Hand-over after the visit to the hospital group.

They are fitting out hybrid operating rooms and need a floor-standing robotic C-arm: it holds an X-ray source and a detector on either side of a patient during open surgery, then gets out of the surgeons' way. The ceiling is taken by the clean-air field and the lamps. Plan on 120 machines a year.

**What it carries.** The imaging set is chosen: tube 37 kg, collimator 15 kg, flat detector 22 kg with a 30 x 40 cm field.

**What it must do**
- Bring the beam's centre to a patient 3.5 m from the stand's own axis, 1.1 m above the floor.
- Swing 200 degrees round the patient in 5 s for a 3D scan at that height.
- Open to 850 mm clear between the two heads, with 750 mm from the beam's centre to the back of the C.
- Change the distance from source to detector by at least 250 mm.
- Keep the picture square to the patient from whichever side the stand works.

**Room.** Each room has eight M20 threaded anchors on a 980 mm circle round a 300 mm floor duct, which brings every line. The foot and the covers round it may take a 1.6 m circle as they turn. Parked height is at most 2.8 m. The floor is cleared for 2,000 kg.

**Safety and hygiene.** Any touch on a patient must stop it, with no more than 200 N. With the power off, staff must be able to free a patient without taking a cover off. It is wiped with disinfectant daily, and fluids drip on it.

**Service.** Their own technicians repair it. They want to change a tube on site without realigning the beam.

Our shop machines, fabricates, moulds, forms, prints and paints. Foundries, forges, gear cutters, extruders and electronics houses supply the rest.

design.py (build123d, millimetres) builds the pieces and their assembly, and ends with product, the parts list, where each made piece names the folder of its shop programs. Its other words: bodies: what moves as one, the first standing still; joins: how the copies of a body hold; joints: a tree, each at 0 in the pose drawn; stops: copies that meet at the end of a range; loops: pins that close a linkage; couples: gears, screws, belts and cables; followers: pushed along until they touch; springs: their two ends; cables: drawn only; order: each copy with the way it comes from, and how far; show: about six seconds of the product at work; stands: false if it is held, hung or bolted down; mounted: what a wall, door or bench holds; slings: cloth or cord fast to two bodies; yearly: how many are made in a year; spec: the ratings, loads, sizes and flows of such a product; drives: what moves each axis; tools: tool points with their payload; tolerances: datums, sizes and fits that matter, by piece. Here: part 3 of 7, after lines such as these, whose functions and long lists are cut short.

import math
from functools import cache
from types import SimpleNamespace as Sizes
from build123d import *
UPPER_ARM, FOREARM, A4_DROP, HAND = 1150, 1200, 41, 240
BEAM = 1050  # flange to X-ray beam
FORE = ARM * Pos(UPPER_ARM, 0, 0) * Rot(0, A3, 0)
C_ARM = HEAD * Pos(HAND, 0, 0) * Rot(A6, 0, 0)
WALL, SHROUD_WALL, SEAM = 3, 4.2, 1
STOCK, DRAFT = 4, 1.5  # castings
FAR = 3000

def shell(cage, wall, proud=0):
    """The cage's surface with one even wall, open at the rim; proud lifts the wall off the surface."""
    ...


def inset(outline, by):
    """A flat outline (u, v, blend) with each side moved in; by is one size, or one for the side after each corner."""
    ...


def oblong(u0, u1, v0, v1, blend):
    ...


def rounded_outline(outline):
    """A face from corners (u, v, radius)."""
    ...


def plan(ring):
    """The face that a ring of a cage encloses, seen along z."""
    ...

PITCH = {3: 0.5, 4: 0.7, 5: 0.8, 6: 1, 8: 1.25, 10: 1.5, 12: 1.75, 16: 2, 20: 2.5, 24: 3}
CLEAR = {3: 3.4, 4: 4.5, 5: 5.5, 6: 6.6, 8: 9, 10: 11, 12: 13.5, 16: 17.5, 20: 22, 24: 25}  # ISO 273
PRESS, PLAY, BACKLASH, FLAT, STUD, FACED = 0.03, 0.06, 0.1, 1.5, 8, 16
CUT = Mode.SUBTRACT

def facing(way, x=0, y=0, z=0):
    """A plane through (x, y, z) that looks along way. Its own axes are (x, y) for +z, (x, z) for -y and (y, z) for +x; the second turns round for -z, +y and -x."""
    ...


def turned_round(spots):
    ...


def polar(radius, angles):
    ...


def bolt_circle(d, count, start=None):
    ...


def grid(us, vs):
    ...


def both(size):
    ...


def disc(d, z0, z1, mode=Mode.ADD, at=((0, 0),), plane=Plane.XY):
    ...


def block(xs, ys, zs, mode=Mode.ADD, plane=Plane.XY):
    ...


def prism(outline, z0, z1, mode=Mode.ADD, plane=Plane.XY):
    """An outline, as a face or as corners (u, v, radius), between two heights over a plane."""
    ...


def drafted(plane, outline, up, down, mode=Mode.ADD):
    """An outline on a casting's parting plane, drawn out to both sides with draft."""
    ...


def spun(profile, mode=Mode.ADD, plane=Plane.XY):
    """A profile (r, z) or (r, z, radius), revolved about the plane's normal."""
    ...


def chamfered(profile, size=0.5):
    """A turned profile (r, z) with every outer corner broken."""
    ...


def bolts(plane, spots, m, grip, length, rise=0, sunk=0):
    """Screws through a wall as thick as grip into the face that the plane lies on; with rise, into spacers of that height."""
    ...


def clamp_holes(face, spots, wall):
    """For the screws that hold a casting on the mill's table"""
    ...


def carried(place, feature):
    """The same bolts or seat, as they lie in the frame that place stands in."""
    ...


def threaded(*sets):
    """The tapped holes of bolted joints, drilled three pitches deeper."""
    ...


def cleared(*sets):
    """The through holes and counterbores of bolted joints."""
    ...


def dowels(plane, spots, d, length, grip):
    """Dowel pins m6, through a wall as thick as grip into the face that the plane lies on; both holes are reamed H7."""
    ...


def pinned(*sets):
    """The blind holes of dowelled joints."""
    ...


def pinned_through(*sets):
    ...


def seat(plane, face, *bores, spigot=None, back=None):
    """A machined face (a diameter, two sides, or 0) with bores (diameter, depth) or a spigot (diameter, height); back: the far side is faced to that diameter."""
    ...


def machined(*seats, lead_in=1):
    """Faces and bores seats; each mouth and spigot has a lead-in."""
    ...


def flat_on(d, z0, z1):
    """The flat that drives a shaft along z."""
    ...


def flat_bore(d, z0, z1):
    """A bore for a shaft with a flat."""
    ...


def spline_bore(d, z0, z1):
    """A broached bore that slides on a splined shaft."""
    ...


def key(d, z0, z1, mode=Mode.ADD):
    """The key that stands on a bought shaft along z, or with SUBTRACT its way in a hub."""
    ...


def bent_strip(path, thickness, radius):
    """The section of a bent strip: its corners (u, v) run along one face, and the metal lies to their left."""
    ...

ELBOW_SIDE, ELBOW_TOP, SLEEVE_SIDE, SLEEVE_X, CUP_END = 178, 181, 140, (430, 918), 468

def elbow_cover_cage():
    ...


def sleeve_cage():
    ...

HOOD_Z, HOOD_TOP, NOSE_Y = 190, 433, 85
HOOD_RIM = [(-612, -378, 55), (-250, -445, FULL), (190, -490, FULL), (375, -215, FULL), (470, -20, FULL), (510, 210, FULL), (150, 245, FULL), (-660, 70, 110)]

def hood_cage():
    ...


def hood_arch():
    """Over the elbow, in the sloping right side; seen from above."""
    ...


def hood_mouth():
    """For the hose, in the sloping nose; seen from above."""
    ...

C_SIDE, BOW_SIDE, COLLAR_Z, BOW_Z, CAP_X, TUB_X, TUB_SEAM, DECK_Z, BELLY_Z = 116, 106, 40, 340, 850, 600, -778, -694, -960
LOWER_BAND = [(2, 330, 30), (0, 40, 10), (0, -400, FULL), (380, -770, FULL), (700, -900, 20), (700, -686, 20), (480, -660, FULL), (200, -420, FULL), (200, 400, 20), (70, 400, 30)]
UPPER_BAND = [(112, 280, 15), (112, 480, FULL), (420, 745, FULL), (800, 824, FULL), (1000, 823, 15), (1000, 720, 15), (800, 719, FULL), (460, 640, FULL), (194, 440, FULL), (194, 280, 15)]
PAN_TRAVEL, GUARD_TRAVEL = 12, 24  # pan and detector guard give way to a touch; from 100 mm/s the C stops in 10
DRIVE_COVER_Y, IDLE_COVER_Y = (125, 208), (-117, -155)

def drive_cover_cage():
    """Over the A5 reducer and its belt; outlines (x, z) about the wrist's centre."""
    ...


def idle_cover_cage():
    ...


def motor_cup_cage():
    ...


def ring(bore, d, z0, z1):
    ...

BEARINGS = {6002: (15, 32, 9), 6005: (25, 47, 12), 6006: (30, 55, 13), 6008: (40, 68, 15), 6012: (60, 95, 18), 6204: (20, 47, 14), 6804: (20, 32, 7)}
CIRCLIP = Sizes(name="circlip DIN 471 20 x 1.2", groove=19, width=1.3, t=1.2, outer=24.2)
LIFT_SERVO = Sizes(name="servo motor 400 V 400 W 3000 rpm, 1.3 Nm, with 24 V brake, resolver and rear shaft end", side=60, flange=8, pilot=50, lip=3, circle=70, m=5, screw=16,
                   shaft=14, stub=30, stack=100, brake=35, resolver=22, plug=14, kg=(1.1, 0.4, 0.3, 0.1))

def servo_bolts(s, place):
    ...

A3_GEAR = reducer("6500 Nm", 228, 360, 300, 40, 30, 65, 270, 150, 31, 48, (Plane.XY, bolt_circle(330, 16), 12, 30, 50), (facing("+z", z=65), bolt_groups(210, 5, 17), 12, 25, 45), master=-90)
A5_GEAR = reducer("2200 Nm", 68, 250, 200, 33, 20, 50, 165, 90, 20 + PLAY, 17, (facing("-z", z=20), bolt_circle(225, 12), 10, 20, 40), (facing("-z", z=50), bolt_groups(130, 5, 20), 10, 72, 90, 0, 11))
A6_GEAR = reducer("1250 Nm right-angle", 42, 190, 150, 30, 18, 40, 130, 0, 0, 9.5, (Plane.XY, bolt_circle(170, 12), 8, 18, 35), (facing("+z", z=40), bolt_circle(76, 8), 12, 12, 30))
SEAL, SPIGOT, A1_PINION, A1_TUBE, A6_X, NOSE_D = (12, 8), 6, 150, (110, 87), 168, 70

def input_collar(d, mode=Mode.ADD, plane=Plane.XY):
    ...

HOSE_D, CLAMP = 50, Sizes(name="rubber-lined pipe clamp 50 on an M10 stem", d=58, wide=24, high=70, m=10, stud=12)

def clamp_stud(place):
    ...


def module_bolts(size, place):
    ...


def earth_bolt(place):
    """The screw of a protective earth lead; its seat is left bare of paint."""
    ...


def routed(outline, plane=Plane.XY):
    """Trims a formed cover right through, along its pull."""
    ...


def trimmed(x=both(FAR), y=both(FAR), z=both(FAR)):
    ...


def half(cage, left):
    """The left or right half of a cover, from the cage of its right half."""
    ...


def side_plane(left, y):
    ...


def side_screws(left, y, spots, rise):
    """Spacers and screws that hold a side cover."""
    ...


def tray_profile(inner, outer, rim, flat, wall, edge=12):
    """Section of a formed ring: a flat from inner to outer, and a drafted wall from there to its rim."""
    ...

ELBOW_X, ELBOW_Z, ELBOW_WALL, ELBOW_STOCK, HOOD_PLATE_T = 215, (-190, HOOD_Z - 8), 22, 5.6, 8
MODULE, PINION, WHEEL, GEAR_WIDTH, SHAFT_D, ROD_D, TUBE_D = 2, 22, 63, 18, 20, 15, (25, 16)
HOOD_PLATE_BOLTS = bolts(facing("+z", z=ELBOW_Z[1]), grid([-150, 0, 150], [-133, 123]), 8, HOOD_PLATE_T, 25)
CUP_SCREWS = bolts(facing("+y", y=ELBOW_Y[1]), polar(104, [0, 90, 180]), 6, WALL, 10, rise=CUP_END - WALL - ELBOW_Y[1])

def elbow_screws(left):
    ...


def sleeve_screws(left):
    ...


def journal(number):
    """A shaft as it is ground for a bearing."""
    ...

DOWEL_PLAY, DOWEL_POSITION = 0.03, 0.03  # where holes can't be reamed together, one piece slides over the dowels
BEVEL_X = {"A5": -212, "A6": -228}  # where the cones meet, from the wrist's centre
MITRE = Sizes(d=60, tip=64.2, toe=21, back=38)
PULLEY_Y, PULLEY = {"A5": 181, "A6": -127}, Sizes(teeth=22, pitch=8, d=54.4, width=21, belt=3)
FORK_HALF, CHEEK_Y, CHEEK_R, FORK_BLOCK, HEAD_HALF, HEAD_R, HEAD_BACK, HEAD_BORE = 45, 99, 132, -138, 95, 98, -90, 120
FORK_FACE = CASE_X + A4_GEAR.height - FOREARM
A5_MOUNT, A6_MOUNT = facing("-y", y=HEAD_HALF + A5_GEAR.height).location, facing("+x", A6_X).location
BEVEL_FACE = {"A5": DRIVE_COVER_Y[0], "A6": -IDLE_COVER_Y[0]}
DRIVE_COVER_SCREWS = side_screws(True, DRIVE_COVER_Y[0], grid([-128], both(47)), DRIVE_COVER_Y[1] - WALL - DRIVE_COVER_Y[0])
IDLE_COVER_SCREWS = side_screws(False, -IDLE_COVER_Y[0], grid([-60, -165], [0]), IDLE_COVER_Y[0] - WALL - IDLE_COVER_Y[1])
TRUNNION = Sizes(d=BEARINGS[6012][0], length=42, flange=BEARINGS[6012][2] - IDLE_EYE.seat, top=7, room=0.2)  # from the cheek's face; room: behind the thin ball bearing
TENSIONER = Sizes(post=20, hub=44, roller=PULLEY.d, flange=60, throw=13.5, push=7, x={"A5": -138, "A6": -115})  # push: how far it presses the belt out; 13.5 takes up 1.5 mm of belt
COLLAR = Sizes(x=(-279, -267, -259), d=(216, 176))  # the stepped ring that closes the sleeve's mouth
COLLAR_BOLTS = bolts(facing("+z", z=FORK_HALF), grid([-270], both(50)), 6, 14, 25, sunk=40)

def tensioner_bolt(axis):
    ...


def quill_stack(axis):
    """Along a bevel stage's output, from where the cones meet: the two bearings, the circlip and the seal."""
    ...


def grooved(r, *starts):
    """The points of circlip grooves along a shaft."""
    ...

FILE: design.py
def bevel_shaft(axis):
    """Its turned profile and its flats."""
    at, r, collar = quill_stack(axis), SHAFT_D / 2, MITRE.back + BEARINGS[6204][2]
    body = chamfered([(0, MITRE.toe), (r, MITRE.toe), (r, collar), (13, collar), (13, at.outer), (r, at.outer), (r, at.end), (0, at.end)])
    return [*body[:-3], *grooved(r, at.clip), *body[-3:]], (MITRE.toe, MITRE.back), (at.end - PULLEY.width, at.end)


CROSS_Y, CROSS_LENGTH = PULLEY_Y["A6"] - PULLEY.width, 178
CROSS_BEARING = IDLE_COVER_Y[0] + TRUNNION.length - BEARINGS[6804][2] - CROSS_Y
CROSS_SEAT = BEARINGS[6804][0] + 0.011  # k5, which leaves the thin bearing its clearance
CROSS_CLIPS = (CROSS_BEARING - CIRCLIP.width, CROSS_BEARING + BEARINGS[6804][2])
DRAW_THREAD = bolts(facing("-z"), [(0, 0)], 8, 0, 14)  # in the cross shaft's end, for the stud that draws the pulley on


def cross_shaft():
    r, land = SHAFT_D / 2, CROSS_SEAT / 2
    body, before, behind = chamfered([(0, 0), (r, 0), (r, CROSS_LENGTH), (0, CROSS_LENGTH)]), *(grooved(r, z) for z in CROSS_CLIPS)
    return [*body[:-3], *before[:-1], (land, CROSS_BEARING), (land, CROSS_CLIPS[1]), *behind[1:], *body[-3:]], (0, PULLEY.width), (CROSS_LENGTH - 65, CROSS_LENGTH)


def make_turned_shaft(profile, *flats):
    with BuildPart() as p:
        spun(profile)
        for flat in flats:
            flat_on(SHAFT_D, *flat)
    return p.part


def make_cross_shaft():
    with BuildPart() as p:
        add(make_turned_shaft(*cross_shaft()))
        threaded(DRAW_THREAD)
    return p.part


def mitre_gear(bore, boss, bearing=None):
    """An input's hub is ground for its bearing, and its bore is splined. The teeth are drawn as their pitch cone"""
    r, end = MITRE.d / 2, MITRE.back + (BEARINGS[bearing][2] if bearing else 0)
    hub = [(journal(bearing) / 2, MITRE.back), (journal(bearing) / 2, end)] if bearing else []
    with BuildPart() as p:
        spun([(0, MITRE.toe), (MITRE.toe - BACKLASH, MITRE.toe), (r - BACKLASH, r), (r - 3, r + 3), (boss / 2, r + 3), (boss / 2, MITRE.back), *hub, (0, end)])
        (spline_bore if bearing else flat_bore)(bore, 0, end)
    return p.part


def bearing_spacer_profile():
    """Between the tube's bearing and the spigot of the A4 reducer."""
    r, length = (BEARINGS[6008][1] - 2 * PLAY) / 2, BEVEL_X["A6"] - MITRE.back - BEARINGS[6008][2] - FORK_FACE - SPIGOT
    return chamfered([(30, 0), (r, 0), (r, length), (30, length)])


def make_bearing_spacer():
    with BuildPart() as p:
        spun(bearing_spacer_profile())
    return p.part


def make_wrist_collar():
    with BuildPart() as p:
        for d, start, end in zip(COLLAR.d, COLLAR.x, COLLAR.x[1:]):
            disc(d, start, end, plane=facing("+x"))
        trimmed(z=(FORK_HALF, FAR))
        cleared(COLLAR_BOLTS)
    return p.part


def a5_input():
    seat_z = A5_MOUNT.position.Y - PULLEY_Y["A5"]
    with BuildPart() as p:
        disc(SHAFT_D, seat_z - PULLEY.width, A5_GEAR.height)
        input_collar(SHAFT_D)
        flat_on(SHAFT_D, -FAR, seat_z)
    return p.part


def a6_input():
    with BuildPart() as p:
        disc(30, *both(NOSE_D / 2 - 4))
        input_collar(30)
        flat_bore(SHAFT_D, *both(NOSE_D))
    return p.part


@cache
def pulley():
    with BuildPart() as p:
        disc(PULLEY.d, 0, PULLEY.width)
        disc(4.6, 0, PULLEY.width, CUT, bolt_circle(PULLEY.d - 2, PULLEY.teeth))
        flat_bore(SHAFT_D - PRESS, 0, PULLEY.width)
        add(ring(PULLEY.d - 14, PULLEY.d + 5, -1, 0))
    return p.part


def tensioner_middle(axis):
    """Swung about its screw, away from the driving pulley, until the belt is tight."""
    return Pos(TENSIONER.x[axis] + math.sqrt(TENSIONER.throw ** 2 - TENSIONER.push ** 2), TENSIONER.push, abs(PULLEY_Y[axis]))


def tensioner_hub(axis):
    middle = Plane(tensioner_middle(axis))
    with BuildPart() as p:
        disc(TENSIONER.post, BEVEL_FACE[axis], middle.origin.Z + 2, at=[(TENSIONER.x[axis], 0)])
        disc(TENSIONER.hub, 0.5, PULLEY.width + 1.5, plane=middle)
        disc(TENSIONER.hub + 4, 8, 14, plane=middle)
        cleared(tensioner_bolt(axis))
    return p.part


@cache
def tensioner_roller():
    """Its flange and those of the pulleys keep the belt between them; its teeth are left out."""
    with BuildPart() as p:
        disc(TENSIONER.roller, 2.5, PULLEY.width + 1.5)
        disc(TENSIONER.flange, PULLEY.width + 0.5, PULLEY.width + 1.5)
        disc(TENSIONER.hub + PLAY, 0, FAR, CUT)
        disc(TENSIONER.hub + 4 + PLAY, 8 - PLAY, 14 + PLAY, CUT)
    return p.part


def belt(axis):
    """Its cords bear more than ten times its pull at a stop."""
    with BuildPart() as p:
        centres = Wire.make_polygon([(BEVEL_X[axis], 0), (0, 0), tuple(tensioner_middle(axis).position)[:2]])
        prism(Face(centres.offset_2d(PULLEY.d / 2 + PULLEY.belt), [centres.offset_2d(PULLEY.d / 2)]), 0, PULLEY.width)
    return p.part


# The flange follows ISO 9409-1-160-6-M10.
TOOL_D, TOOL_PILOT, TOOL_RECESS, DOWEL, COUPLING_T = 200, 100, 20, (10, 20), 20
TOOL_BOLTS = bolts(Plane.XY, bolt_circle(160, 6, 0), 10, 9, 25, sunk=COUPLING_T - 9)
DOWEL_AT = polar(80, [90])


def tool_flange_profile():
    back = A6_X + A6_GEAR.height - HAND
    return chamfered([(0, back), ((A6_GEAR.carrier + PLAY) / 2, back), ((A6_GEAR.carrier + PLAY) / 2, back - 3), (TOOL_D / 2, back - 3), (TOOL_D / 2, 0),
                      (TOOL_PILOT / 2, 0), (TOOL_PILOT / 2, -TOOL_RECESS), (0, -TOOL_RECESS)], 1)


def make_tool_flange():
    with BuildPart() as p:
        spun(tool_flange_profile())
        cleared(carried(Pos(0, 0, A6_X - HAND), A6_GEAR.hub))
        threaded(TOOL_BOLTS)
        disc(DOWEL[0] - PRESS, -DOWEL[1] / 2 - 2, 0, CUT, DOWEL_AT)
    return p.part


# ---------------------------------------------------------------- forearm and wrist covers
ELBOW_DISC = Sizes(d=456, hole=A3_GEAR.pilot + 6, y=-212)


# The right side parts at the elbow's axis, so that it comes off past the upper arm
ELBOW_COVERS = {"left": (-FAR, SLEEVE_X[0] - SEAM), "rear": (-FAR, -SEAM / 2), "front": (SEAM / 2, SLEEVE_X[0] - SEAM)}


def make_elbow_cover(part):
    left = part == "left"
    with BuildPart() as p:
        add(shell(half(elbow_cover_cage(), left), WALL))
        trimmed(x=ELBOW_COVERS[part], z=(-FAR, ELBOW_TOP))
        routed(elbow_cover_opening(left), facing("-y"))
        cleared(elbow_screws(left))
    return p.part


def elbow_cover_opening(left):
    return Face(Wire.make_circle(140 if left else A3_GEAR.d / 2 + 2))


def make_sleeve(left):
    with BuildPart() as p:
        add(shell(half(sleeve_cage(), left), WALL))
        trimmed(x=SLEEVE_X)
        cleared(sleeve_screws(left))
    return p.part


def elbow_disc_profile():
    return tray_profile(ELBOW_DISC.hole / 2, ELBOW_DISC.d / 2, ELBOW_SIDE, -ELBOW_DISC.y, WALL)


def make_elbow_disc():
    with BuildPart() as p:
        spun(elbow_disc_profile())
        trimmed(y=(SEAM / 2, FAR))
    return p.part


def make_motor_cup():
    with BuildPart() as p:
        add(shell(motor_cup_cage(), WALL))
        cleared(CUP_SCREWS)
    return p.part


def make_drive_cover():
    with BuildPart() as p:
        add(shell(drive_cover_cage(), WALL))
        cleared(DRIVE_COVER_SCREWS)
    return p.part


def make_idle_cover():
    with BuildPart() as p:
        add(shell(idle_cover_cage(), WALL))
        cleared(IDLE_COVER_SCREWS)
    return p.part


# ---------------------------------------------------------------- hood and cable store; under the hood
STORE_Y, GUIDE_X, GUIDE_D, GUIDE_GAP, GUIDE_Z, END_BLOCK, CARRIAGE, STORE_TRAVEL = -70, (-470, 260), 16, 70, 22, (20, 130, 42), (120, 110, 38), 390
STORE_PARKED = 50  # from the rear stop: the store can take in 100 of hose, and give 650
SPRING_X = GUIDE_X[0] + STORE_PARKED + CARRIAGE[0]
STORE = Pos(0, STORE_Y, HOOD_Z)
END_BLOCKS = [STORE * Pos(GUIDE_X[0], 0, 0), STORE * Pos(GUIDE_X[1], 0, 0) * Rot(0, 0, 180)]
GUIDES = [STORE * facing("+x", 0, y, GUIDE_Z).location for y in both(GUIDE_GAP / 2)]
CARRIAGE_AT = STORE * Pos(SPRING_X - CARRIAGE[0] / 2, 0, GUIDE_Z)
WASHER_T = 10
ROLLER_AT = CARRIAGE_AT * Pos(0, 0, CARRIAGE[2] / 2 + WASHER_T)
END_BOLTS = bolts(Plane.XY, grid([-END_BLOCK[0] / 2], both(55)), 6, END_BLOCK[2], 50)
GUIDE_SEAT, BUSH, SPRING = 12, (20, 25), Sizes(wire=2.5, outer=28, coils=64, free=760, fitted=GUIDE_X[1] - SPRING_X)
BUFFER, BUFFER_X = (24, 26), GUIDE_X[0] + CARRIAGE[0] + STORE_TRAVEL + 12
BUFFER_STUD = bolts(Plane(STORE), [(BUFFER_X, 0)], 6, 0, STUD)
ROLLER_D, ROLLER_T = (250, 274), 56
# Two keepers reach over the hose and down behind it, and leave less than its diameter open beside the roller's flange.
KEEPER, AXLE_TOP = Sizes(t=3, wide=36, r=ROLLER_D[0] / 2 + HOSE_D + 4, drop=56, bearings=(190, 135)), ROLLER_T + 6.5
KEEPERS = [ROLLER_AT * Pos(0, 0, AXLE_TOP + k * KEEPER.t) * Rot(0, 0, bearing) for k, bearing in enumerate(KEEPER.bearings)]
AXLE_BOLT = bolts(facing("+z", z=CARRIAGE[2] / 2), [(0, 0)], 10, WASHER_T + AXLE_TOP + len(KEEPERS) * KEEPER.t, 100)
KEEPER_HOLE = bolts(Plane.XY, [(0, 0)], AXLE_BOLT.m, KEEPER.t, 0)
HOOD_SCREWS = bolts(facing("+z", z=HOOD_Z), [(-484, -239), (128, -70), (215, 30)], 6, WALL, 10, rise=HOOD_TOP - WALL - HOOD_Z)
HARNESS_SLOT, JUNCTION, JUNCTION_AT = (-258, -220, -170, -122), (130, 70, 52), Pos(-292, -345, HOOD_Z)
HOOD_EARTH = earth_bolt(Pos(-450, JUNCTION_AT.position.Y, HOOD_Z))
TRUMPET, STAND = Sizes(x=374, z=352, d=92, length=62, bore=HOSE_D + 4), Sizes(t=6, half=50, foot=70)  # the hose runs out through it, clear of the hood
TRUMPET_AT = facing("+x", TRUMPET.x, NOSE_Y, TRUMPET.z).location
TRUMPET_BOLTS = bolts(Plane.XY.rotated((180, 0, 0)), bolt_circle(80, 4), 5, STAND.t, 20)
STAND_BOLTS = bolts(facing("+z", z=HOOD_Z), grid([TRUMPET.x - 60, TRUMPET.x - 30], [NOSE_Y - 32, NOSE_Y + 32]), 8, STAND.t, 16)
# The hose crosses the elbow in a slack loop, 615 long, which bends on 175 or more over all of A3. The loop ends near the axis, at a clamp on the leg of the fairlead's stand.
# This clamp takes the store's pull. From it the hose lies still over the stand's knee, and the fairlead leads it to the roller, in the roller's plane.
INLET = Pos(-60, -300, HOOD_Z) * Rot(0, 0, 148)  # x along the hose, from the face of the fairlead's stand
FAIRLEAD = Sizes(d=110, length=76, bend=125, z=STAND.t + CLAMP.high)  # its flare turns the hose by up to 37 degrees, on a radius of 150
INLET_LEG = Sizes(knee=-100, angle=100, length=125, y=(-10, 75), steps=(-60, -30), stud=(-104, 54), turn=-16)  # it is set off outward, clear of the upper arm's hub
INLET_KNEE = Pos(INLET_LEG.knee, 0, STAND.t) * Rot(0, -INLET_LEG.angle, 0)  # on the leg's outer face, x up the leg
FAIRLEAD_AT, INLET_CLAMP = facing("+x", z=FAIRLEAD.z).location, INLET_KNEE * Pos(INLET_LEG.stud) * Rot(0, 0, INLET_LEG.turn)
INLET_BOLTS = bolts(Plane.XY, grid([-32], both(34)), 6, STAND.t, 14)
RIM_PEGS = bolts(facing("+z", z=HOOD_Z), [tuple(plan(inset(HOOD_RIM, 13.5)).outer_wire() @ share)[:2] for share in (0.08, 0.34, 0.5, 0.62, 0.76, 0.92)], 6, 0, STUD)
PEG = (15, 8)  # rubber feet that locate the hood's rim
HOOD_PLATE_THREADS = [STAND_BOLTS, carried(INLET, INLET_BOLTS), RIM_PEGS, HOOD_SCREWS, HOOD_EARTH, BUFFER_STUD, module_bolts(JUNCTION, JUNCTION_AT), *(carried(at, END_BOLTS) for at in END_BLOCKS)]


def hood_plate_outline():
    with BuildSketch(mode=Mode.PRIVATE) as outline:
        add(plan(HOOD_RIM))
        add(rounded_outline([(-175, -520, 0), (145, -520, 0), (145, -330, 20), (190, -300, 20), (165, -ELBOW_SIDE + 4, 6), (-165, -ELBOW_SIDE + 4, 6), (-175, -228, 12), (42, -228, 12),
                             (10, -300, 0), (-22, -372, 12), (-175, -372, 20)]), mode=CUT)
    return outline.sketch


def make_hood_plate():
    with BuildPart() as p:
        prism(hood_plate_outline(), HOOD_Z - HOOD_PLATE_T, HOOD_Z)
        prism(oblong(*HARNESS_SLOT, 12), 0, HOOD_Z, CUT)
        cleared(HOOD_PLATE_BOLTS)
        threaded(*HOOD_PLATE_THREADS)
    return p.part


def make_hood():
    with BuildPart() as p:
        add(shell(hood_cage(), WALL))
        routed(hood_arch())
        routed(hood_mouth())
        cleared(HOOD_SCREWS)
    return p.part


def stand_path():
    return [(TRUMPET.x - STAND.foot - STAND.t, HOOD_Z), (TRUMPET.x, HOOD_Z), (TRUMPET.x, TRUMPET.z + TRUMPET.d / 2 - 4)]


def make_trumpet_stand():
    with BuildPart() as p:
        prism(bent_strip(stand_path(), STAND.t, STAND.t), -NOSE_Y - STAND.half, -NOSE_Y + STAND.half, plane=facing("-y"))
        disc(TRUMPET.bore + 12, -STAND.t, 0, CUT, plane=Plane(TRUMPET_AT))
        cleared(STAND_BOLTS, carried(TRUMPET_AT, TRUMPET_BOLTS))
    return p.part


def trumpet_profile():
    """Its bore flares to both ends on one radius."""
    r, waist, bend = TRUMPET.bore / 2, 18, 70
    flare = [(r + bend - math.sqrt(bend ** 2 - (z - waist) ** 2), z) for z in range(TRUMPET.length, -1, -2)]
    return [(TRUMPET.d / 2, 0), (TRUMPET.d / 2, TRUMPET.length), *flare]


def fairlead_profile():
    r = TRUMPET.bore / 2
    flare = [(r + FAIRLEAD.bend - math.sqrt(FAIRLEAD.bend ** 2 - z ** 2), z) for z in range(FAIRLEAD.length, -1, -2)]
    return [(FAIRLEAD.d / 2, 0), (FAIRLEAD.d / 2, FAIRLEAD.length), *flare]


def make_flared_guide(profile):
    """The trumpet or the fairlead."""
    rim, mouth, *flare = profile
    with BuildPart() as p:
        with BuildSketch(Plane.XZ):
            with BuildLine():
                Polyline(flare[-1], rim, mouth, flare[0])
                ThreePointArc(flare[0], flare[len(flare) // 2], flare[-1])
            make_face()
        revolve()
        threaded(TRUMPET_BOLTS)
    return p.part


def fairlead_stand_path():
    """Up the leg, along the foot and up to the fairlead."""
    toe, knee = ((INLET_KNEE * Pos(x, 0, -STAND.t)).position for x in (-INLET_LEG.length, -STAND.t * math.tan(math.radians(INLET_LEG.angle / 2))))
    return [(toe.X, toe.Z), (knee.X, 0), (0, 0), (0, FAIRLEAD.z + TRUMPET.d / 2 - 4)]


def make_fairlead_stand():
    with BuildPart() as p:
        prism(bent_strip(fairlead_stand_path(), STAND.t, STAND.t), -INLET_LEG.y[1], STAND.half, plane=facing("-y"))
        block((-FAR, INLET_LEG.steps[0]), (-FAR, INLET_LEG.y[0]), both(FAR), CUT)
        block((INLET_LEG.steps[1], FAR), (STAND.half, FAR), both(FAR), CUT)
        disc(TRUMPET.bore + 12, -STAND.t, 0, CUT, plane=Plane(FAIRLEAD_AT))
        cleared(INLET_BOLTS, carried(FAIRLEAD_AT, TRUMPET_BOLTS))
        threaded(clamp_stud(INLET_CLAMP))
    return p.part


def keeper_path():
    return [(-KEEPER.wide / 2, 0), (KEEPER.r, 0), (KEEPER.r, -KEEPER.drop)]


@cache
def make_hose_keeper():
    with BuildPart() as p:
        prism(bent_strip(keeper_path(), KEEPER.t, KEEPER.t), *both(KEEPER.wide / 2), plane=facing("-y"))
        cleared(KEEPER_HOLE)
    return p.part


END_SEATS = [seat(facing("+x", 0, y, GUIDE_Z), 0, (GUIDE_D + PLAY, GUIDE_SEAT)) for y in both(GUIDE_GAP / 2)]


def make_end_block():
    with BuildPart() as p:
        block((-END_BLOCK[0], 0), both(END_BLOCK[1] / 2), (0, END_BLOCK[2]))
        machined(*END_SEATS, lead_in=0.5)
        cleared(END_BOLTS)
    return p.part


GUIDE_ROD = (GUIDE_D, 0, GUIDE_X[1] - GUIDE_X[0] + 2 * GUIDE_SEAT - 0.5, None)
CARRIAGE_SEATS = {way: [seat(facing(way, x, y), 0, (BUSH[0] - PRESS, CARRIAGE[0])) for y in both(GUIDE_GAP / 2)]
                  for way, x in zip(("-x", "+x"), both(CARRIAGE[0] / 2))}


def make_carriage():
    with BuildPart() as p:
        Box(*CARRIAGE)
        machined(*CARRIAGE_SEATS["-x"], *CARRIAGE_SEATS["+x"], lead_in=0.5)
        threaded(AXLE_BOLT)
    return p.part


def axle_profile():
    bore, top = CLEAR[AXLE_BOLT.m] / 2, ROLLER_T + 0.5
    return chamfered([(bore, 0), (15 - PLAY, 0), (15 - PLAY, top), (24, top), (24, AXLE_TOP), (bore, AXLE_TOP)])


def make_roller_axle():
    with BuildPart() as p:
        spun(axle_profile())
    return p.part


def roller_profile():
    root, rim = (d / 2 for d in ROLLER_D)
    return [(15.6, 0), (rim, 0), (rim, 3), (root, 19), (root, ROLLER_T - 19), (rim, ROLLER_T - 3), (rim, ROLLER_T), (15.6, ROLLER_T), (15.1, ROLLER_T - 0.5), (15.1, 0.5)]


def make_roller():
    with BuildPart() as p:
        spun(roller_profile())
    return p.part


def make_store_spring():
    return ring(SPRING.outer - 2 * SPRING.wire, SPRING.outer, 0, SPRING.fitted)


# ---------------------------------------------------------------- C-arm frames and lift; under the covers
TOOL = facing("+x").location
FRAME_HALF, CHANNEL_HALF, FRAME_Z, FRAME_END, FRAME_WALL, RAIL_SEAT_X, CRADLE_Y = 88, 44, (-325, 368), 685, 13, 86, 85

COUPLING_Z, COUPLING_HALF, HOSE_AT, HOSE_HOLE = (-108, 322), 90, (11, 262), 64
FITTING_BOLTS = bolts(facing("-z", *HOSE_AT), grid(both(38), both(28)), 6, 6, 16)
# The hose leaves the fitting in a ribbed bend limiter, whose joints lock at a radius of 150: it is long enough for the 135 degrees at the ends of a scan.
MOUTH = Sizes(x=-48, z=HOSE_AT[1] + 48, m=60, pitch=1.5, thread=14)
LIMITER = Sizes(bore=HOSE_D + 3, d=61, rib=(68, 12), pitch=20, length=380, bend=3.1 * HOSE_D, corner=Vector(MOUTH.x, HOSE_AT[0], 430))
HOSE_FREE = (620, NOSE_Y, TRUMPET.z)  # on the forearm: where the hose has left the hood
LIMITER_WAY = ((C_ARM.inverse() * FORE * Pos(HOSE_FREE)).position - LIMITER.corner).normalized()
FUNNEL_FLANGE = (*both(COUPLING_HALF - 2), 126, COUPLING_Z[1] - 3)
FUNNEL_SCREWS = bolts(facing("-x"), turned_round(grid(both(76), [160, 250])), 6, WALL, 10)
COUPLING_BOLTS = bolts(facing("-x", COUPLING_T), turned_round(grid(both(74), [-90, 100, 300])), 12, COUPLING_T, 45)
COUPLING_DOWELS = dowels(facing("-x", COUPLING_T), turned_round([(74, 200), (-74, -45)]), 10, 40, COUPLING_T)
RAIL = Sizes(y=59, width=23, height=22, z=(-295, 335), pitch=60, runner=(48, 36, 84), runner_z=(47, 293), holes=35, stop=(16, 24))  # size 25, ISO 12090-1
RAILS = [facing("+x", RAIL_SEAT_X, y).location for y in both(RAIL.y)]
RUNNERS = [rail * Pos(0, z) for rail in RAILS for z in RAIL.runner_z]
LIFT_STOPS = [rail * Pos(0, z) for rail in RAILS for z in (RAIL.z[0] - RAIL.stop[1] / 2, RAIL.z[1] + RAIL.stop[1] / 2)]
SLIDER_X, SLIDER_Z, SLIDER_HALF, RACK, PINION_Z, LIFT_RATIO = (RAIL_SEAT_X + RAIL.runner[1], 150), (3, 338), 83, (20, 19.5, 34.5), 15, 50
RAIL_BOLTS = bolts(Plane.XY, grid([0], range(RAIL.z[0] + 15, RAIL.z[1], RAIL.pitch)), 6, 13, 25, sunk=RAIL.height - 13)
RUNNER_BOLTS = bolts(facing("+z", z=RAIL.runner[1]), grid(*[both(RAIL.holes / 2)] * 2), 6, SLIDER_X[1] - SLIDER_X[0], 35)
STOP_BOLT = bolts(Plane.XY, [(0, 0)], 8, 12, 30, sunk=RAIL.height - 12)
RACK_BOLTS = bolts(facing("+x", SLIDER_X[0]), grid([RACK[2] - 6], [35, 125, 215, 305]), 6, SLIDER_X[1] - SLIDER_X[0], 40)
LIFT_BOX = facing("+x", COUPLING_T + FRAME_WALL + 1, RACK[1] - MODULE * PINION / 2, PINION_Z).location
LIFT_BOX_SIZE = (60, (-34, 45), 66)
LIFT_MOTOR = LIFT_BOX * Pos(0, LIFT_BOX_SIZE[1][1], LIFT_BOX_SIZE[2] / 2) * Rot(90, 0, 0) * Rot(0, 0, 90)
LIFT_BOX_BOLTS = bolts(Plane.XY, grid(both(22), both(24)), 5, 60, 70, sunk=LIFT_BOX_SIZE[2] - 60)
LIFT_DOWELS = dowels(Plane.XY, grid(both(22), [0]), 5, 12, 6)
LIFT_SLOT = Sizes(at=LIFT_DOWELS.spots[0], long=7, wide=LIFT_DOWELS.d + DOWEL_PLAY)  # the gearbox is located by a hole and a slot
LIFT_PINION_X = LIFT_BOX.position.X + LIFT_BOX_SIZE[2] + 1.5  # pinion and gearbox stay 2.5 clear of the slider and its runners
# What the frame's rail side is milled to: a strip for each rail, the first with the edge that its rail lies against, and the gearbox's pad. Each: y, z and the height x.
RAIL_STRIPS = [(y, (RAIL.z[0] - 11, FRAME_Z[1] + 20), RAIL_SEAT_X) for y in ((CHANNEL_HALF - 10, RAIL.y + RAIL.width / 2), (-RAIL.y - RAIL.width / 2 - 1, 10 - CHANNEL_HALF))]
STOP_SEATS = [seat(Plane(at), 32) for at in LIFT_STOPS[::2]]  # spot faces for the lower stops, close above the frame's lower arm
GEARBOX_PAD, STRIP_CORNER = ((-41, 36), (-32, 74), LIFT_BOX.position.X), 10
GUSSET, GUSSET_Y = [(48, -120, 12), (88, -120, 12), (186, -362, 12), (94, -362, 12), (62, -250, 200)], (86, 100)  # beside the slider: they bring the stress in the neck under the rails down to 11 MPa
# The energy chain stands between slider and sleeve: its lane, section, radius, and the y and z of its fixed and its moving end; lead is its straight above the moving end.
# Its bend moves half the stroke: with the detector right down its back is at z 20, and the frame's roof at z 37.
CHAIN = Sizes(x=173, wide=28, d=20, r=50, fixed=(30, FRAME_Z[0] + 24), moving=(-70, 96), lead=14)
CHAIN_BOLTS = {"fixed": bolts(facing("+z", z=FRAME_Z[0]), grid([CHAIN.x - 8, CHAIN.x + 8], [60]), 5, 4, 12),
               "moving": bolts(facing("+x", SLIDER_X[1]), grid([CHAIN.moving[0] + 20], [CHAIN.moving[1] - 14, CHAIN.moving[1] + 14]), 5, 4, 12)}
# A roller cover closes the spine as the detector goes down: its band runs before the rails, with its edges in two guides, and a bar on the slider draws it out.
BLIND = Sizes(name="roller cover with spring drum and side guides, coated fabric 182 wide, 320 of travel", x=109, t=0.6, half=91, end=343, drum=(82, 26))
BLIND_GUIDE = Sizes(x=(72, 114), y=(FRAME_HALF, C_SIDE - WALL - 0.3), z=(10, FRAME_Z[1]))
BLIND_BAR = Sizes(t=2, z=(BLIND.end, 355), arm=(314, 341), x=146)
SPINE_TOP, KEY_HOLE = 400, 14
SPINE_CAP_SCREWS = bolts(facing("+z", z=FRAME_Z[1]), grid([88], both(101)), 6, WALL, 10, rise=SPINE_TOP - WALL - FRAME_Z[1])
KEY_WAY = facing("+z", LIFT_MOTOR.position.X, LIFT_MOTOR.position.Y, SPINE_TOP)  # a long socket key goes in here, and winds the lift by hand while its brake is freed
SHIM = 2  # on the left of frame and tube; their right sides lie on the cradle, dowelled
CRADLE_T, CRADLE_X, CRADLE_Z, TUBE_X_RANGE, TUBE_Z, TUBE_HOLD = 6, (615, 730, 1250), (-845, DECK_Z - WALL), (860, 1240), -803, 135
TRUSS = [(214, -372), (104, -372), (256, -492), (202, -540), (374, -620), (344, -662), (540, -704), (520, -772)]  # nodes, on the inner and the outer chord in turn
BOW_HOLES = [(170, 440), (235, 532), (345, 622), (480, 692), (620, 737), (750, 762)]
BOW_END, HEAD_PLATE_Z, SLEEVE_T = 905, (730, 740), 2
HEAD_PLATE_BOLTS = bolts(facing("-z", z=HEAD_PLATE_Z[1]), grid([815, 885], both(66)), 10, 10, 35)


CRADLE_SPOTS = {"frame": grid([632, 668], [-828, -735]), "tube": grid([BEAM - TUBE_HOLD, BEAM + TUBE_HOLD], [TUBE_Z - 30, TUBE_Z + 30])}
CRADLE_DOWELS = {"frame": dowels(side_plane(False, CRADLE_Y), grid([650], [-828, -735]), 8, 20, CRADLE_T),
                 "tube": dowels(side_plane(False, CRADLE_Y), grid([BEAM - TUBE_HOLD, BEAM + TUBE_HOLD], [TUBE_Z]), 8, 20, CRADLE_T)}
DOWEL_SLOT = Sizes(at=CRADLE_DOWELS["tube"].spots[1], long=12, wide=8.04)  # the tube's far dowel stands in a slot, which takes up the scatter of their distance
HEAD_DOWELS = dowels(HEAD_PLATE_BOLTS.plane, grid([850], both(66)), 8, 20, 10)


def cradle_bolts(left, what="frame"):
    spots = CRADLE_SPOTS[what]
    return bolts(side_plane(left, CRADLE_Y - SHIM * left), turned_round(spots) if left else spots, 10, CRADLE_T + SHIM * left, {"frame": 30, "tube": 25}[what])


def tube_bolts(left):
    return cradle_bolts(left, "tube")


def shim(wide, high, slots):
    """Pushed in from below, astride its screws."""
    with BuildPart() as p:
        block(both(wide / 2), (-14, high), (0, SHIM))
        for u in slots:
            prism(oblong(u - CLEAR[10] / 2, u + CLEAR[10] / 2, -CLEAR[10] / 2, 2 * high, 5), 0, SHIM, CUT)
    return p.part


def lower_band_screws(left):
    return side_screws(left, FRAME_HALF, [(62, 250), (72, -60), (214, -368), (540, -702)], C_SIDE - WALL - FRAME_HALF)


def upper_band_screws(left):
    return side_screws(left, SLIDER_HALF, [(162, 395), (410, 660), (800, 772)], BOW_SIDE - WALL - SLIDER_HALF)


def lift_sleeve_screws(left):
    spots = grid([sum(SLIDER_X) / 2], [110, 230])
    return bolts(side_plane(left, SLIDER_HALF), turned_round(spots) if left else spots, 6, SLEEVE_T, 10, rise=20)


def blind_guide_bolts(left):
    spots = grid([80], [60, 300])
    return bolts(side_plane(left, FRAME_HALF), turned_round(spots) if left else spots, 5, 8, 20, sunk=BLIND_GUIDE.y[1] - FRAME_HALF - 8)


def blind_bar_bolts(left):
    spots = [(sum(SLIDER_X) / 2, sum(BLIND_BAR.arm) / 2)]
    return bolts(side_plane(left, SLIDER_HALF), turned_round(spots) if left else spots, 5, BLIND_BAR.t, 12)


def bow(outline, half_width, margin):
    """A frame that follows a band's outline inside its covers, with draft from its middle plane."""
    lean = half_width * math.tan(math.radians(DRAFT))
    for y in both(half_width):
        loft([facing("-y", y=at).location * plan(inset(outline, [m + extra for m in margin])) for at, extra in ((0, 0), (y, lean))], ruled=True)


def truss_windows(nodes, strut=9):
    return [rounded_outline([(u, v, 7) for u, v, _ in inset([(*p, 0) for p in nodes[k:k + 3]], strut)]) for k in range(len(nodes) - 2)]


LOWER_MARGIN = [9, 9, 9, 12, 9, 16, 16, 12, 9, 9]
LOWER_SEATS = Sizes(back=seat(facing("-x", COUPLING_T, 0, 90), (200, 520)),
                    cradle=[seat(Plane(cradle_bolts(left).plane.location * Pos(CRADLE_X[0] + 45, 780 if left else -780)), (100, 260)) for left in (False, True)])
LOWER_CLAMPS = clamp_holes(facing("-x", COUPLING_T), turned_round(grid(both(30), [-90, 100, 200])), FRAME_WALL)
LOWER_SIDE_CLAMPS = clamp_holes(facing("-y", y=-FRAME_HALF), [(52, 30), (52, 160), (258, -478), (520, -760)], 2 * FRAME_HALF)
LOWER_THREADS = [COUPLING_BOLTS, *(carried(at, RAIL_BOLTS) for at in RAILS), *(carried(at, STOP_BOLT) for at in LIFT_STOPS), carried(LIFT_BOX, LIFT_BOX_BOLTS), CHAIN_BOLTS["fixed"],
                 *(b(left) for left in (False, True) for b in (cradle_bolts, lower_band_screws, blind_guide_bolts))]
LOWER_DOWELS = [COUPLING_DOWELS, carried(LIFT_BOX, LIFT_DOWELS), CRADLE_DOWELS["frame"]]


@cache
def lower_frame_casting():
    side, floor = facing("-y"), COUPLING_T + FRAME_WALL
    with BuildPart() as p:
        bow(LOWER_BAND, FRAME_HALF, LOWER_MARGIN)
        trimmed(x=(COUPLING_T - 3, FRAME_END), z=(CRADLE_Z[0] + 2, 200))
        drafted(side, [(COUPLING_T - 6, COUPLING_Z[0] + 4, 4), (60, COUPLING_Z[0] - 10, 0), (100, COUPLING_Z[0], 0), (100, FRAME_Z[1], 0), (COUPLING_T + 36, FRAME_Z[1], 8), (COUPLING_T - 6, COUPLING_Z[1] - 8, 8)], FRAME_HALF, FRAME_HALF)
        prism([(RAIL_SEAT_X + STOCK, FRAME_Z[0], 3), (FAR / 8, FRAME_Z[0], 0), (FAR / 8, FAR, 0), (RAIL_SEAT_X + STOCK, FAR, 0)], -FAR, FAR, CUT, side)
        prism([(floor, FAR, 0), (floor, -140, 200), (60, -290, 200), (92, -380, 0), (200, -380, 0), (200, FAR, 0)], *both(CHANNEL_HALF), CUT, side)
        (y0, y1), (z0, z1), height = GEARBOX_PAD
        prism(oblong(y0 + 4, y1 - 4, z0 + 4, z1 - 4, 6), floor, height + STOCK - 1, plane=facing("+x"))
        for hand in both(1):
            prism(GUSSET, *sorted(hand * y for y in GUSSET_Y), plane=side)
        with BuildSketch(mode=Mode.PRIVATE) as hollow:
            add(plan(inset(LOWER_BAND, [m + FRAME_WALL + 2 for m in LOWER_MARGIN])))
            add(rounded_outline(oblong(600, 720, -815, -748, 0)))
            add(rounded_outline([(0, FRAME_Z[0] - 30, 0), (0, -FAR, 0), (600, -FAR, 0), (600, -815, 0), (720, -815, 0), (720, -748, 0), (600, -748, 0), (600, FRAME_Z[0] - 30, 0)]), mode=Mode.INTERSECT)
        prism(hollow.sketch, *both(FRAME_HALF - 2 * FRAME_WALL), CUT, side)
        for window in truss_windows(TRUSS):
            prism(window, -FAR, FAR, CUT, side)
        disc(HOSE_HOLE, 0, 60, CUT, [HOSE_AT], facing("+x"))
    return p.part


def make_lower_frame():
    with BuildPart() as p:
        add(lower_frame_casting())
        machined(LOWER_SEATS.back, *LOWER_SEATS.cradle, *STOP_SEATS)
        for y, z, x in (*RAIL_STRIPS, GEARBOX_PAD):
            prism(oblong(*y, *z, STRIP_CORNER), x, x + FACED, CUT, facing("+x"))
        threaded(*LOWER_THREADS)
        pinned(*LOWER_DOWELS)
        cleared(LOWER_CLAMPS, LOWER_SIDE_CLAMPS)
    return p.part


UPPER_MARGIN = [7.5] * 10
UPPER_SEATS = Sizes(runners=seat(facing("-x", SLIDER_X[0], 0, 225), (200, 460)), head=seat(facing("-z", 850, 0, HEAD_PLATE_Z[1]), (120, 200)))
UPPER_THREADS = [HEAD_PLATE_BOLTS, CHAIN_BOLTS["moving"], *(b(left) for left in (False, True) for b in (upper_band_screws, lift_sleeve_screws, blind_bar_bolts))]
UPPER_CLAMPS = clamp_holes(facing("-x", SLIDER_X[0]), turned_round(grid(both(26), [15, 65, 165, 260])), SLIDER_X[1] - SLIDER_X[0])
UPPER_SIDE_CLAMPS = clamp_holes(facing("-y", y=-SLIDER_HALF), [(287, 579), (550, 716), (685, 751), (850, 790)], 2 * SLIDER_HALF)
CLAMP_SINK = (14, 6, 10.2)  # drilled for the heads that lie under the runners' seat: diameter, depth, and depth of the point


@cache
def upper_frame_casting():
    side, pad, inner = facing("-y"), HEAD_PLATE_Z[1] - STOCK, SLIDER_HALF - 2 * FRAME_WALL - 4
    with BuildPart() as p:
        bow(UPPER_BAND, SLIDER_HALF, UPPER_MARGIN)
        trimmed(x=(-FAR, BOW_END), z=(BOW_Z + 10, FAR))
        prism([(772, 700, 0), (FAR, 700, 0), (FAR, pad, 0), (795, pad, 0), (795, pad + 9, 4), (772, pad + 9, 6)], -FAR, FAR, CUT, side)
        block((800, FAR), both(inner), (700, pad + 20), CUT)
        prism([(SLIDER_X[0] - STOCK, SLIDER_Z[0], 4), (SLIDER_X[1], SLIDER_Z[0], 4), (SLIDER_X[1], 332, 6), (183, 350, 0), (183, 372, 0), (128, 372, 0), (SLIDER_X[0] - STOCK, BOW_Z - 4, 0)],
              *both(SLIDER_HALF), plane=side)
        with BuildSketch(mode=Mode.PRIVATE) as hollow:
            add(plan(inset(UPPER_BAND, 21)))
            add(rounded_outline([(SLIDER_X[1] + 2, 300, 0), (FAR, 300, 0), (FAR, FAR, 0), (0, FAR, 0), (0, 400, 0), (SLIDER_X[1] + 2, 370, 0)]), mode=Mode.INTERSECT)
        prism(hollow.sketch, *both(inner), CUT, side)
        disc(34, -FAR, FAR, CUT, BOW_HOLES, side)
    return p.part


def make_upper_frame():
    with BuildPart() as p:
        add(upper_frame_casting())
        machined(*vars(UPPER_SEATS).values())
        cleared(UPPER_CLAMPS, UPPER_SIDE_CLAMPS, RACK_BOLTS, *(carried(at, RUNNER_BOLTS) for at in RUNNERS))
        d, deep, point = CLAMP_SINK
        for spot in UPPER_CLAMPS.spots:
            spun([(0, 0), (d / 2, 0), (d / 2, -deep), (0, -point)], CUT, Plane(UPPER_CLAMPS.plane.location * Pos(*spot, UPPER_CLAMPS.grip)))
        threaded(*UPPER_THREADS)
        pinned(HEAD_DOWELS)
    return p.part


def coupling_outline():
    return rounded_outline([(-COUPLING_HALF, COUPLING_Z[0], 12), (COUPLING_HALF, COUPLING_Z[0], 12), (COUPLING_HALF, COUPLING_Z[1], 12), (-COUPLING_HALF, COUPLING_Z[1], 12)])


def make_coupling_plate():
    r = (TOOL_PILOT - PLAY) / 2
    with BuildPart() as p:
        prism(coupling_outline(), 0, COUPLING_T)
        spun([(0, -SPIGOT), (r - 1, -SPIGOT), (r, 1 - SPIGOT), (r, 0), (0, 0)])
        disc(HOSE_HOLE, 0, COUPLING_T, CUT, [HOSE_AT])
        disc(DOWEL[0] + PRESS, 0, COUPLING_T, CUT, DOWEL_AT)
        cleared(TOOL_BOLTS, carried(TOOL.inverse(), COUPLING_BOLTS))
        pinned_through(carried(TOOL.inverse(), COUPLING_DOWELS))
        threaded(FITTING_BOLTS, carried(TOOL.inverse(), FUNNEL_SCREWS))
    return p.part


def hose_fitting():
    """The elbow where the hose ends and its lines part."""
    (y, z), r, x = HOSE_AT, HOSE_HOLE / 2 - 0.5, MOUTH.x
    with BuildPart() as p:
        with Locations((y, z, x)):
            Sphere(r)
        disc(2 * r - 1, x, COUPLING_T, at=[HOSE_AT])
        disc(MOUTH.m, z, MOUTH.z, plane=facing("+y", y, 0, x))
        prism(oblong(y - 46, y + 46, z - 37, z + 37, 8), -FITTING_BOLTS.grip, 0)
        with Locations((y, z, x)):
            Sphere(r - 4, mode=CUT)
        disc(2 * r - 7, x, COUPLING_T, CUT, [HOSE_AT])
        disc(HOSE_D - 2, z, MOUTH.z, CUT, plane=facing("+y", y, 0, x))
        cleared(FITTING_BOLTS)
    return p.part


def limiter_path():
    up, start = Vector(0, 0, 1), Vector(MOUTH.x, HOSE_AT[0], MOUTH.z)
    turn = math.radians(up.get_angle(LIMITER_WAY))
    reach = LIMITER.bend * math.tan(turn / 2)
    a, b = LIMITER.corner - up * reach, LIMITER.corner + LIMITER_WAY * reach
    rest = LIMITER.length - (a - start).length - LIMITER.bend * turn
    return Wire([Edge.make_line(start, a), Edge.make_tangent_arc(a, up, b), Edge.make_line(b, b + LIMITER_WAY * rest)])


def bend_limiter():
    path, (d, wide) = limiter_path(), LIMITER.rib
    across = lambda along: Plane(path @ (along / LIMITER.length), z_dir=path % (along / LIMITER.length))
    with BuildPart() as p:
        sweep(across(0).location * Face(Wire.make_circle(LIMITER.d / 2), [Wire.make_circle(LIMITER.bore / 2)]), path)
        for along in range(LIMITER.pitch, LIMITER.length, LIMITER.pitch):
            spun([(LIMITER.d / 2 - 2, -wide / 2), (d / 2, -wide / 4), (d / 2, wide / 4), (LIMITER.d / 2 - 2, wide / 2)], plane=across(along))
        spun([(MOUTH.m / 2, -MOUTH.thread), (d / 2, -MOUTH.thread), (d / 2, 6), (LIMITER.d / 2 - 2, 6), (LIMITER.d / 2 - 2, 0), (MOUTH.m / 2, 0)], plane=across(0))
    return p.part


def rail_section(play=0.0):
    r, h = RAIL.width / 2 + play, RAIL.height + play
    side = [(r, 0), (r, 7), (r - 3, 10), (r - 3, 13), (r, 16), (r, h)]
    return [(u, v, 0) for u, v in side] + [(-u, v, 0) for u, v in reversed(side)]


def rail():
    with BuildPart() as p:
        prism(rail_section(), -RAIL.z[1], -RAIL.z[0], plane=facing("-y"))
        cleared(RAIL_BOLTS)
    return p.part


def runner():
    wide, high, long = RAIL.runner
    with BuildPart() as p:
        block(both(wide / 2), both(long / 2), (6, high))
        prism(rail_section(PLAY / 2), *both(long), CUT, facing("-y"))
        threaded(RUNNER_BOLTS)
    return p.part


def lift_stop():
    foot, long = RAIL.stop
    with BuildPart() as p:
        block(both(foot / 2), both(long / 2), (0, RAIL.height))
        block(both(RAIL.runner[0] / 2), both(long / 2), (6, RAIL.height))
        cleared(STOP_BOLT)
    return p.part


def chain_end(which):
    """The bracket at an end of the energy chain."""
    (y, z), b = vars(CHAIN)[which], CHAIN_BOLTS[which]
    with BuildPart() as p:
        block((CHAIN.x - CHAIN.wide / 2 - 2, CHAIN.x + CHAIN.wide / 2 + 2), (y - CHAIN.d / 2 - 2, y + CHAIN.d / 2 + 2), (z - 24, z))
        if which == "fixed":
            block((CHAIN.x - CHAIN.wide / 2 - 2, CHAIN.x + CHAIN.wide / 2 + 2), (y, 68), (FRAME_Z[0], FRAME_Z[0] + b.grip))
        else:
            block((SLIDER_X[1], CHAIN.x), (y - CHAIN.d / 2 - 2, y + CHAIN.d / 2 + 2), (z - 24, z))
            block((SLIDER_X[1], SLIDER_X[1] + b.grip), (y - CHAIN.d / 2 - 2, y + 28), (z - 24, z + 22))
        block((CHAIN.x - CHAIN.wide / 2, CHAIN.x + CHAIN.wide / 2), (y - CHAIN.d / 2, y + CHAIN.d / 2), both(FAR), CUT)
        cleared(b)
    return p.part


def rack_gaps():
    """Where the rack's gaps lie along z; one faces the pinion's tooth."""
    step = math.pi * MODULE
    return [PINION_Z + step * k for k in range(-2, int((SLIDER_Z[1] - PINION_Z) / step) + 1)]


def make_rack():
    wide, pitch_y, back = RACK
    half_gap = lambda y: (math.pi * MODULE / 2 + BACKLASH) / 2 - (y - pitch_y) * math.tan(math.radians(20))
    tip, root = pitch_y - MODULE, pitch_y + 1.25 * MODULE
    with BuildPart() as p:
        block((SLIDER_X[0] - wide, SLIDER_X[0]), (tip, back), SLIDER_Z)
        with BuildSketch(facing("+x", SLIDER_X[0])):
            with Locations(*[(0, z) for z in rack_gaps()]):
                Polygon((tip, -half_gap(tip)), (root, -half_gap(root)), (root, half_gap(root)), (tip, half_gap(tip)), align=None)
        extrude(amount=-wide, mode=CUT)
        threaded(RACK_BOLTS)
    return p.part


def lift_gearbox():
    wide, span, high = LIFT_BOX_SIZE
    motor = LIFT_BOX.inverse() * LIFT_MOTOR
    with BuildPart() as p:
        prism(oblong(*both(wide / 2), *span, 3), 0, high)
        disc(SHAFT_D + PLAY, 8, high, CUT)
        disc(36, 16, high - 12, CUT)
        disc(LIFT_SERVO.pilot, 0, LIFT_SERVO.lip + 1, CUT, plane=Plane(motor))
        disc(22, 0, LIFT_SERVO.stub + 1, CUT, plane=Plane(motor))
        cleared(LIFT_BOX_BOLTS)
        pinned_through(LIFT_DOWELS)
        with BuildSketch(), Locations(LIFT_SLOT.at):
            SlotOverall(LIFT_SLOT.long, LIFT_SLOT.wide)
        extrude(amount=LIFT_DOWELS.grip + 1, mode=CUT)
        threaded(servo_bolts(LIFT_SERVO, motor))
    return p.part


def lift_output():
    seat_z = LIFT_PINION_X - LIFT_BOX.position.X
    with BuildPart() as p:
        disc(SHAFT_D, 8 + PLAY, seat_z + GEAR_WIDTH)
        disc(28, 16 + PLAY, LIFT_BOX_SIZE[2] - 12 - PLAY)
        disc(35, 16 + PLAY, 22)
        disc(35, 44, LIFT_BOX_SIZE[2] - 12 - PLAY)
        key(SHAFT_D, seat_z, seat_z + GEAR_WIDTH)
    return p.part


def roller_cover():
    (rear, d), (x0, x1), (y0, y1), (z0, z1) = BLIND.drum, BLIND_GUIDE.x, BLIND_GUIDE.y, BLIND_GUIDE.z
    with BuildPart() as p:
        prism([(rear, z1, 0), (BLIND.x + 1.5, z1, 0), (BLIND.x + 1.5, z1 + d, 12), (rear, z1 + d, 12)], *both(BLIND.half + 3), plane=facing("-y"))
        for hand in both(1):
            block((x0, x1), (hand * y0, hand * y1), (z0, z1))
            block((x0, rear + 6), (hand * (y1 - 5), hand * y1), (z1 - 24, z1), CUT)
        block((BLIND.x - 0.5, BLIND.x + BLIND.t + 0.5), both(BLIND.half + 1), (z0, z1), CUT)
        cleared(blind_guide_bolts(False), blind_guide_bolts(True))
        threaded(SPINE_CAP_SCREWS)
    return p.part


def cover_band():
    """What is drawn out; the rest is wound on the drum."""
    with BuildPart() as p:
        block((BLIND.x, BLIND.x + BLIND.t), both(BLIND.half), (BLIND.end, FRAME_Z[1]))
    return p.part


def blind_bar_path():
    x, y = BLIND.x + BLIND.t + BLIND_BAR.t, SLIDER_HALF
    return [(BLIND_BAR.x, -y), (x, -y), (x, y), (BLIND_BAR.x, y)]


def blind_bar_notches():
    """Its arms pass under the bow's covers (x, z), its bends over the runners (x, z), and its middle over the pinion (y, z)."""
    return (BLIND.x + 5, BLIND_BAR.arm[1]), (BLIND.x + 8, RAIL.z[1] + 0.5), (SLIDER_HALF - 12, BLIND_BAR.z[0])


def make_band_bar():
    (x, arm), (heel, bend), (y, middle) = blind_bar_notches()
    with BuildPart() as p:
        prism(bent_strip(blind_bar_path(), BLIND_BAR.t, BLIND_BAR.t), BLIND_BAR.arm[0], BLIND_BAR.z[1])
        block((x, FAR), both(FAR), (arm, FAR), CUT)
        block((0, heel), both(FAR), (0, bend), CUT)
        block(both(FAR), both(y), (0, middle), CUT)
        cleared(blind_bar_bolts(False), blind_bar_bolts(True))
    return p.part


SLEEVE_FRONT, SLEEVE_BACK, SLEEVE_BEND, SLEEVE_STRIP = 192, BLIND_GUIDE.x[1] + 2, 14, (126, 170)
SLEEVE_SIDE_Y = SLIDER_HALF + lift_sleeve_screws(False).rise + SLEEVE_T


def sleeve_tail(left):
    return facing("+y" if left else "-y", 160, SLEEVE_SIDE_Y if left else -SLEEVE_SIDE_Y, 293)


def lift_sleeve_path():
    y = SLEEVE_SIDE_Y
    return [(SLEEVE_BACK, -y), (SLEEVE_FRONT, -y), (SLEEVE_FRONT, y), (SLEEVE_BACK, y)]


def make_lift_sleeve():
    with BuildPart() as p:
        prism(bent_strip(lift_sleeve_path(), SLEEVE_T, SLEEVE_BEND), 0, SLIDER_Z[1])
        cleared(lift_sleeve_screws(False), lift_sleeve_screws(True))
        tail_holes(sleeve_tail(False), sleeve_tail(True))
    return p.part


def bow_bead():
    """The trim that closes the seam between sleeve and bow."""
    x, y = SLEEVE_FRONT + 7, SLEEVE_SIDE_Y + 3.5
    with BuildPart() as p:
        prism(bent_strip([(SLEEVE_BACK, -y), (x, -y), (x, y), (SLEEVE_BACK, y)], 11, 9), SLIDER_Z[1], BOW_Z + 1.7)
    return p.part


# ---------------------------------------------------------------- tube end of the C; under the covers
RING = Sizes(name="crossed roller bearing RU124 80 x 165 x 22", bore=80, d=165, width=22, split=122, inner=97, outer=148)
RING_BOLTS = bolts(Plane.XY, bolt_circle(RING.outer, 10), 5, 16, 25, sunk=RING.width - 16)
DECK = Pos(BEAM, 0, CRADLE_Z[1])
TURN_MODULE, TURN_TEETH, TURN_WIDTH, TURN_HUB, TURN_SHAFT, TURN_RATIO = 1.5, (150, 20), 10, 3, 10, 60
TURN_GEAR_Z = RING.width + TURN_HUB
TURN_GEAR_BOLTS = bolts(facing("+z", z=RING.width), bolt_circle(RING.inner, 10), 5, TURN_HUB + TURN_WIDTH, 25)
COLLIMATOR_BOLTS = bolts(facing("+z", z=TURN_GEAR_Z + TURN_WIDTH), bolt_circle(180, 4, 0), 6, 8, 16)
HAT = Sizes(x=TURN_MODULE * sum(TURN_TEETH) / 2, half=20, leg=45, foot=75, top=46, t=3, hole=18.2)
HAT_BOLTS = bolts(Plane.XY, grid([HAT.x], both(63)), 6, HAT.t, 12)
TURN_MOTOR = facing("-z", HAT.x, 0, HAT.top).location
TURN_MOTOR_BOLTS = bolts(Plane.XY, bolt_circle(28, 4), 3, HAT.t, 8)
TUB_SCREWS = bolts(Plane(DECK), grid(both(175), both(55)), 6, WALL, 10)
# Pan and detector guard float. Each stands on four posts, whose cones are drawn into their seats by springs, with 69 N in all: twice the guard's weight, and four times the pan's.
# A touch from any side lifts a cone out of its seat and works a switch; at the end of its travel the guard presses back with 106 N, and the pan with 87.
POST = Sizes(d=10, head=19, length=61, hole=14, seat=17, plate=6, thread=11, tommy=(3, 14))
POST_SPRING = Sizes(wire=1.25, outer=20, coils=10, free=98, fitted=52)
POST_THREAD = bolts(facing("-z"), [(0, 0)], 6, 0, POST.thread - 2 * PITCH[6])
SWITCH = Sizes(m=12, d=16, plunger=8, inside=6)
PAN_SCREWS = bolts(facing("-z", BEAM, 0, BELLY_Z + WALL), grid(both(55), both(40)), 6, WALL, 10)
PAN_PLATE = Sizes(size=(140, 110), at=Pos(BEAM, 0, BELLY_Z + WALL + POST_SPRING.fitted))
PAN_PLATE_BOLTS = bolts(facing("-z", BEAM, 0, PAN_PLATE.at.position.Z + POST.plate), grid(both(26), [0]), 8, POST.plate, 20)
PAN_SWITCH, PAN_DRAIN = Sizes(body=34, reach=POST_SPRING.fitted, travel=PAN_TRAVEL, stud=POST.plate), 14  # the drains lie under the plate's screws, and let the key in
PAN_SWITCH_THREAD = bolts(facing("-z"), [(0, 0)], SWITCH.m, 0, POST.plate)
GASKET, TUB_LIP = Sizes(t=6, squeezed=4), Sizes(t=2.5, up=8, down=PAN_TRAVEL + 5)
GASKET_X = TUB_X - (GASKET.t - GASKET.squeezed) / 2
TUB_OPENING = 340
# The dome's ring floats on a switching ring, captive on four shoulder screws; a touch on the dome stops the drives.
DOME_SWITCH, DOME_RING = (380, 396, 0, 10), Sizes(bore=TUB_OPENING, flange=17, spigot=(380, 400.4, 32))  # heights over the tub
DOME_GUIDES, GUIDE_SHOULDER = bolts(Plane(DECK), grid(both(179), both(25)), 6, 0, 9.5), (8, DOME_RING.flange + WALL)  # ISO 7379
DOME_SCREWS = [bolts(Plane(Rot(0, 0, bearing) * Pos(203.6, 0, 24) * Rot(0, 88, 0)).offset(-3.2), [(0, 0)], 6, 3.3, 10) for bearing in (60, 180, 300)]
TUBE_BOX = (200, 90, 60)
TUBE_BOXES = [side_plane(left, CRADLE_Y + CRADLE_T).location * Pos(BEAM, 778 if left else -778) for left in (False, True)]
TUBE_PORTS = {"anode": (-35, 30, 34), "cathode": (35, 30, 34), "water in": (-35, -30, 16), "water out": (35, -30, 16), "stator": (0, -45, 16)}  # y, z, diameter


def ring_outer():
    with BuildPart() as p:
        add(ring(RING.split + PLAY, RING.d, 0, RING.width))
        disc(RING.split + 8 + PLAY, 7, 15, CUT)
        cleared(RING_BOLTS)
    return p.part


def ring_inner(screws):
    with BuildPart() as p:
        add(ring(RING.bore, RING.split, 0, RING.width))
        add(ring(RING.bore, RING.split + 8, 7 + PLAY, 15 - PLAY))
        threaded(screws)
    return p.part


def cradle_path():
    y = CRADLE_Y + CRADLE_T
    return [(y, CRADLE_Z[0]), (y, CRADLE_Z[1]), (-y, CRADLE_Z[1]), (-y, CRADLE_Z[0])]


CRADLE_NOTCH_Z = -718
CRADLE_EARTH = earth_bolt(side_plane(False, CRADLE_Y + CRADLE_T).location * Pos(800, -830) * Rot(0, 0, 90))
CRADLE_THREADS = [CRADLE_EARTH, carried(DECK, RING_BOLTS), carried(DECK, HAT_BOLTS), TUB_SCREWS, DOME_GUIDES, *(module_bolts(TUBE_BOX, at) for at in TUBE_BOXES)]

def make_cradle():
    with BuildPart() as p:
        prism(bent_strip(cradle_path(), CRADLE_T, CRADLE_T), CRADLE_X[0], CRADLE_X[2], plane=facing("+x"))
        block(CRADLE_X[:2], both(FAR), (CRADLE_NOTCH_Z, 0), CUT)
        disc(RING.split + 4, -CRADLE_T, 0, CUT, plane=Plane(DECK))
        cleared(*(b(left) for left in (False, True) for b in (cradle_bolts, tube_bolts)))
        pinned_through(*CRADLE_DOWELS.values())
        with BuildSketch(CRADLE_DOWELS["tube"].plane), Locations(DOWEL_SLOT.at):
            SlotOverall(DOWEL_SLOT.long, DOWEL_SLOT.wide)
        extrude(amount=CRADLE_T, mode=CUT)
        threaded(*CRADLE_THREADS)
    return p.part
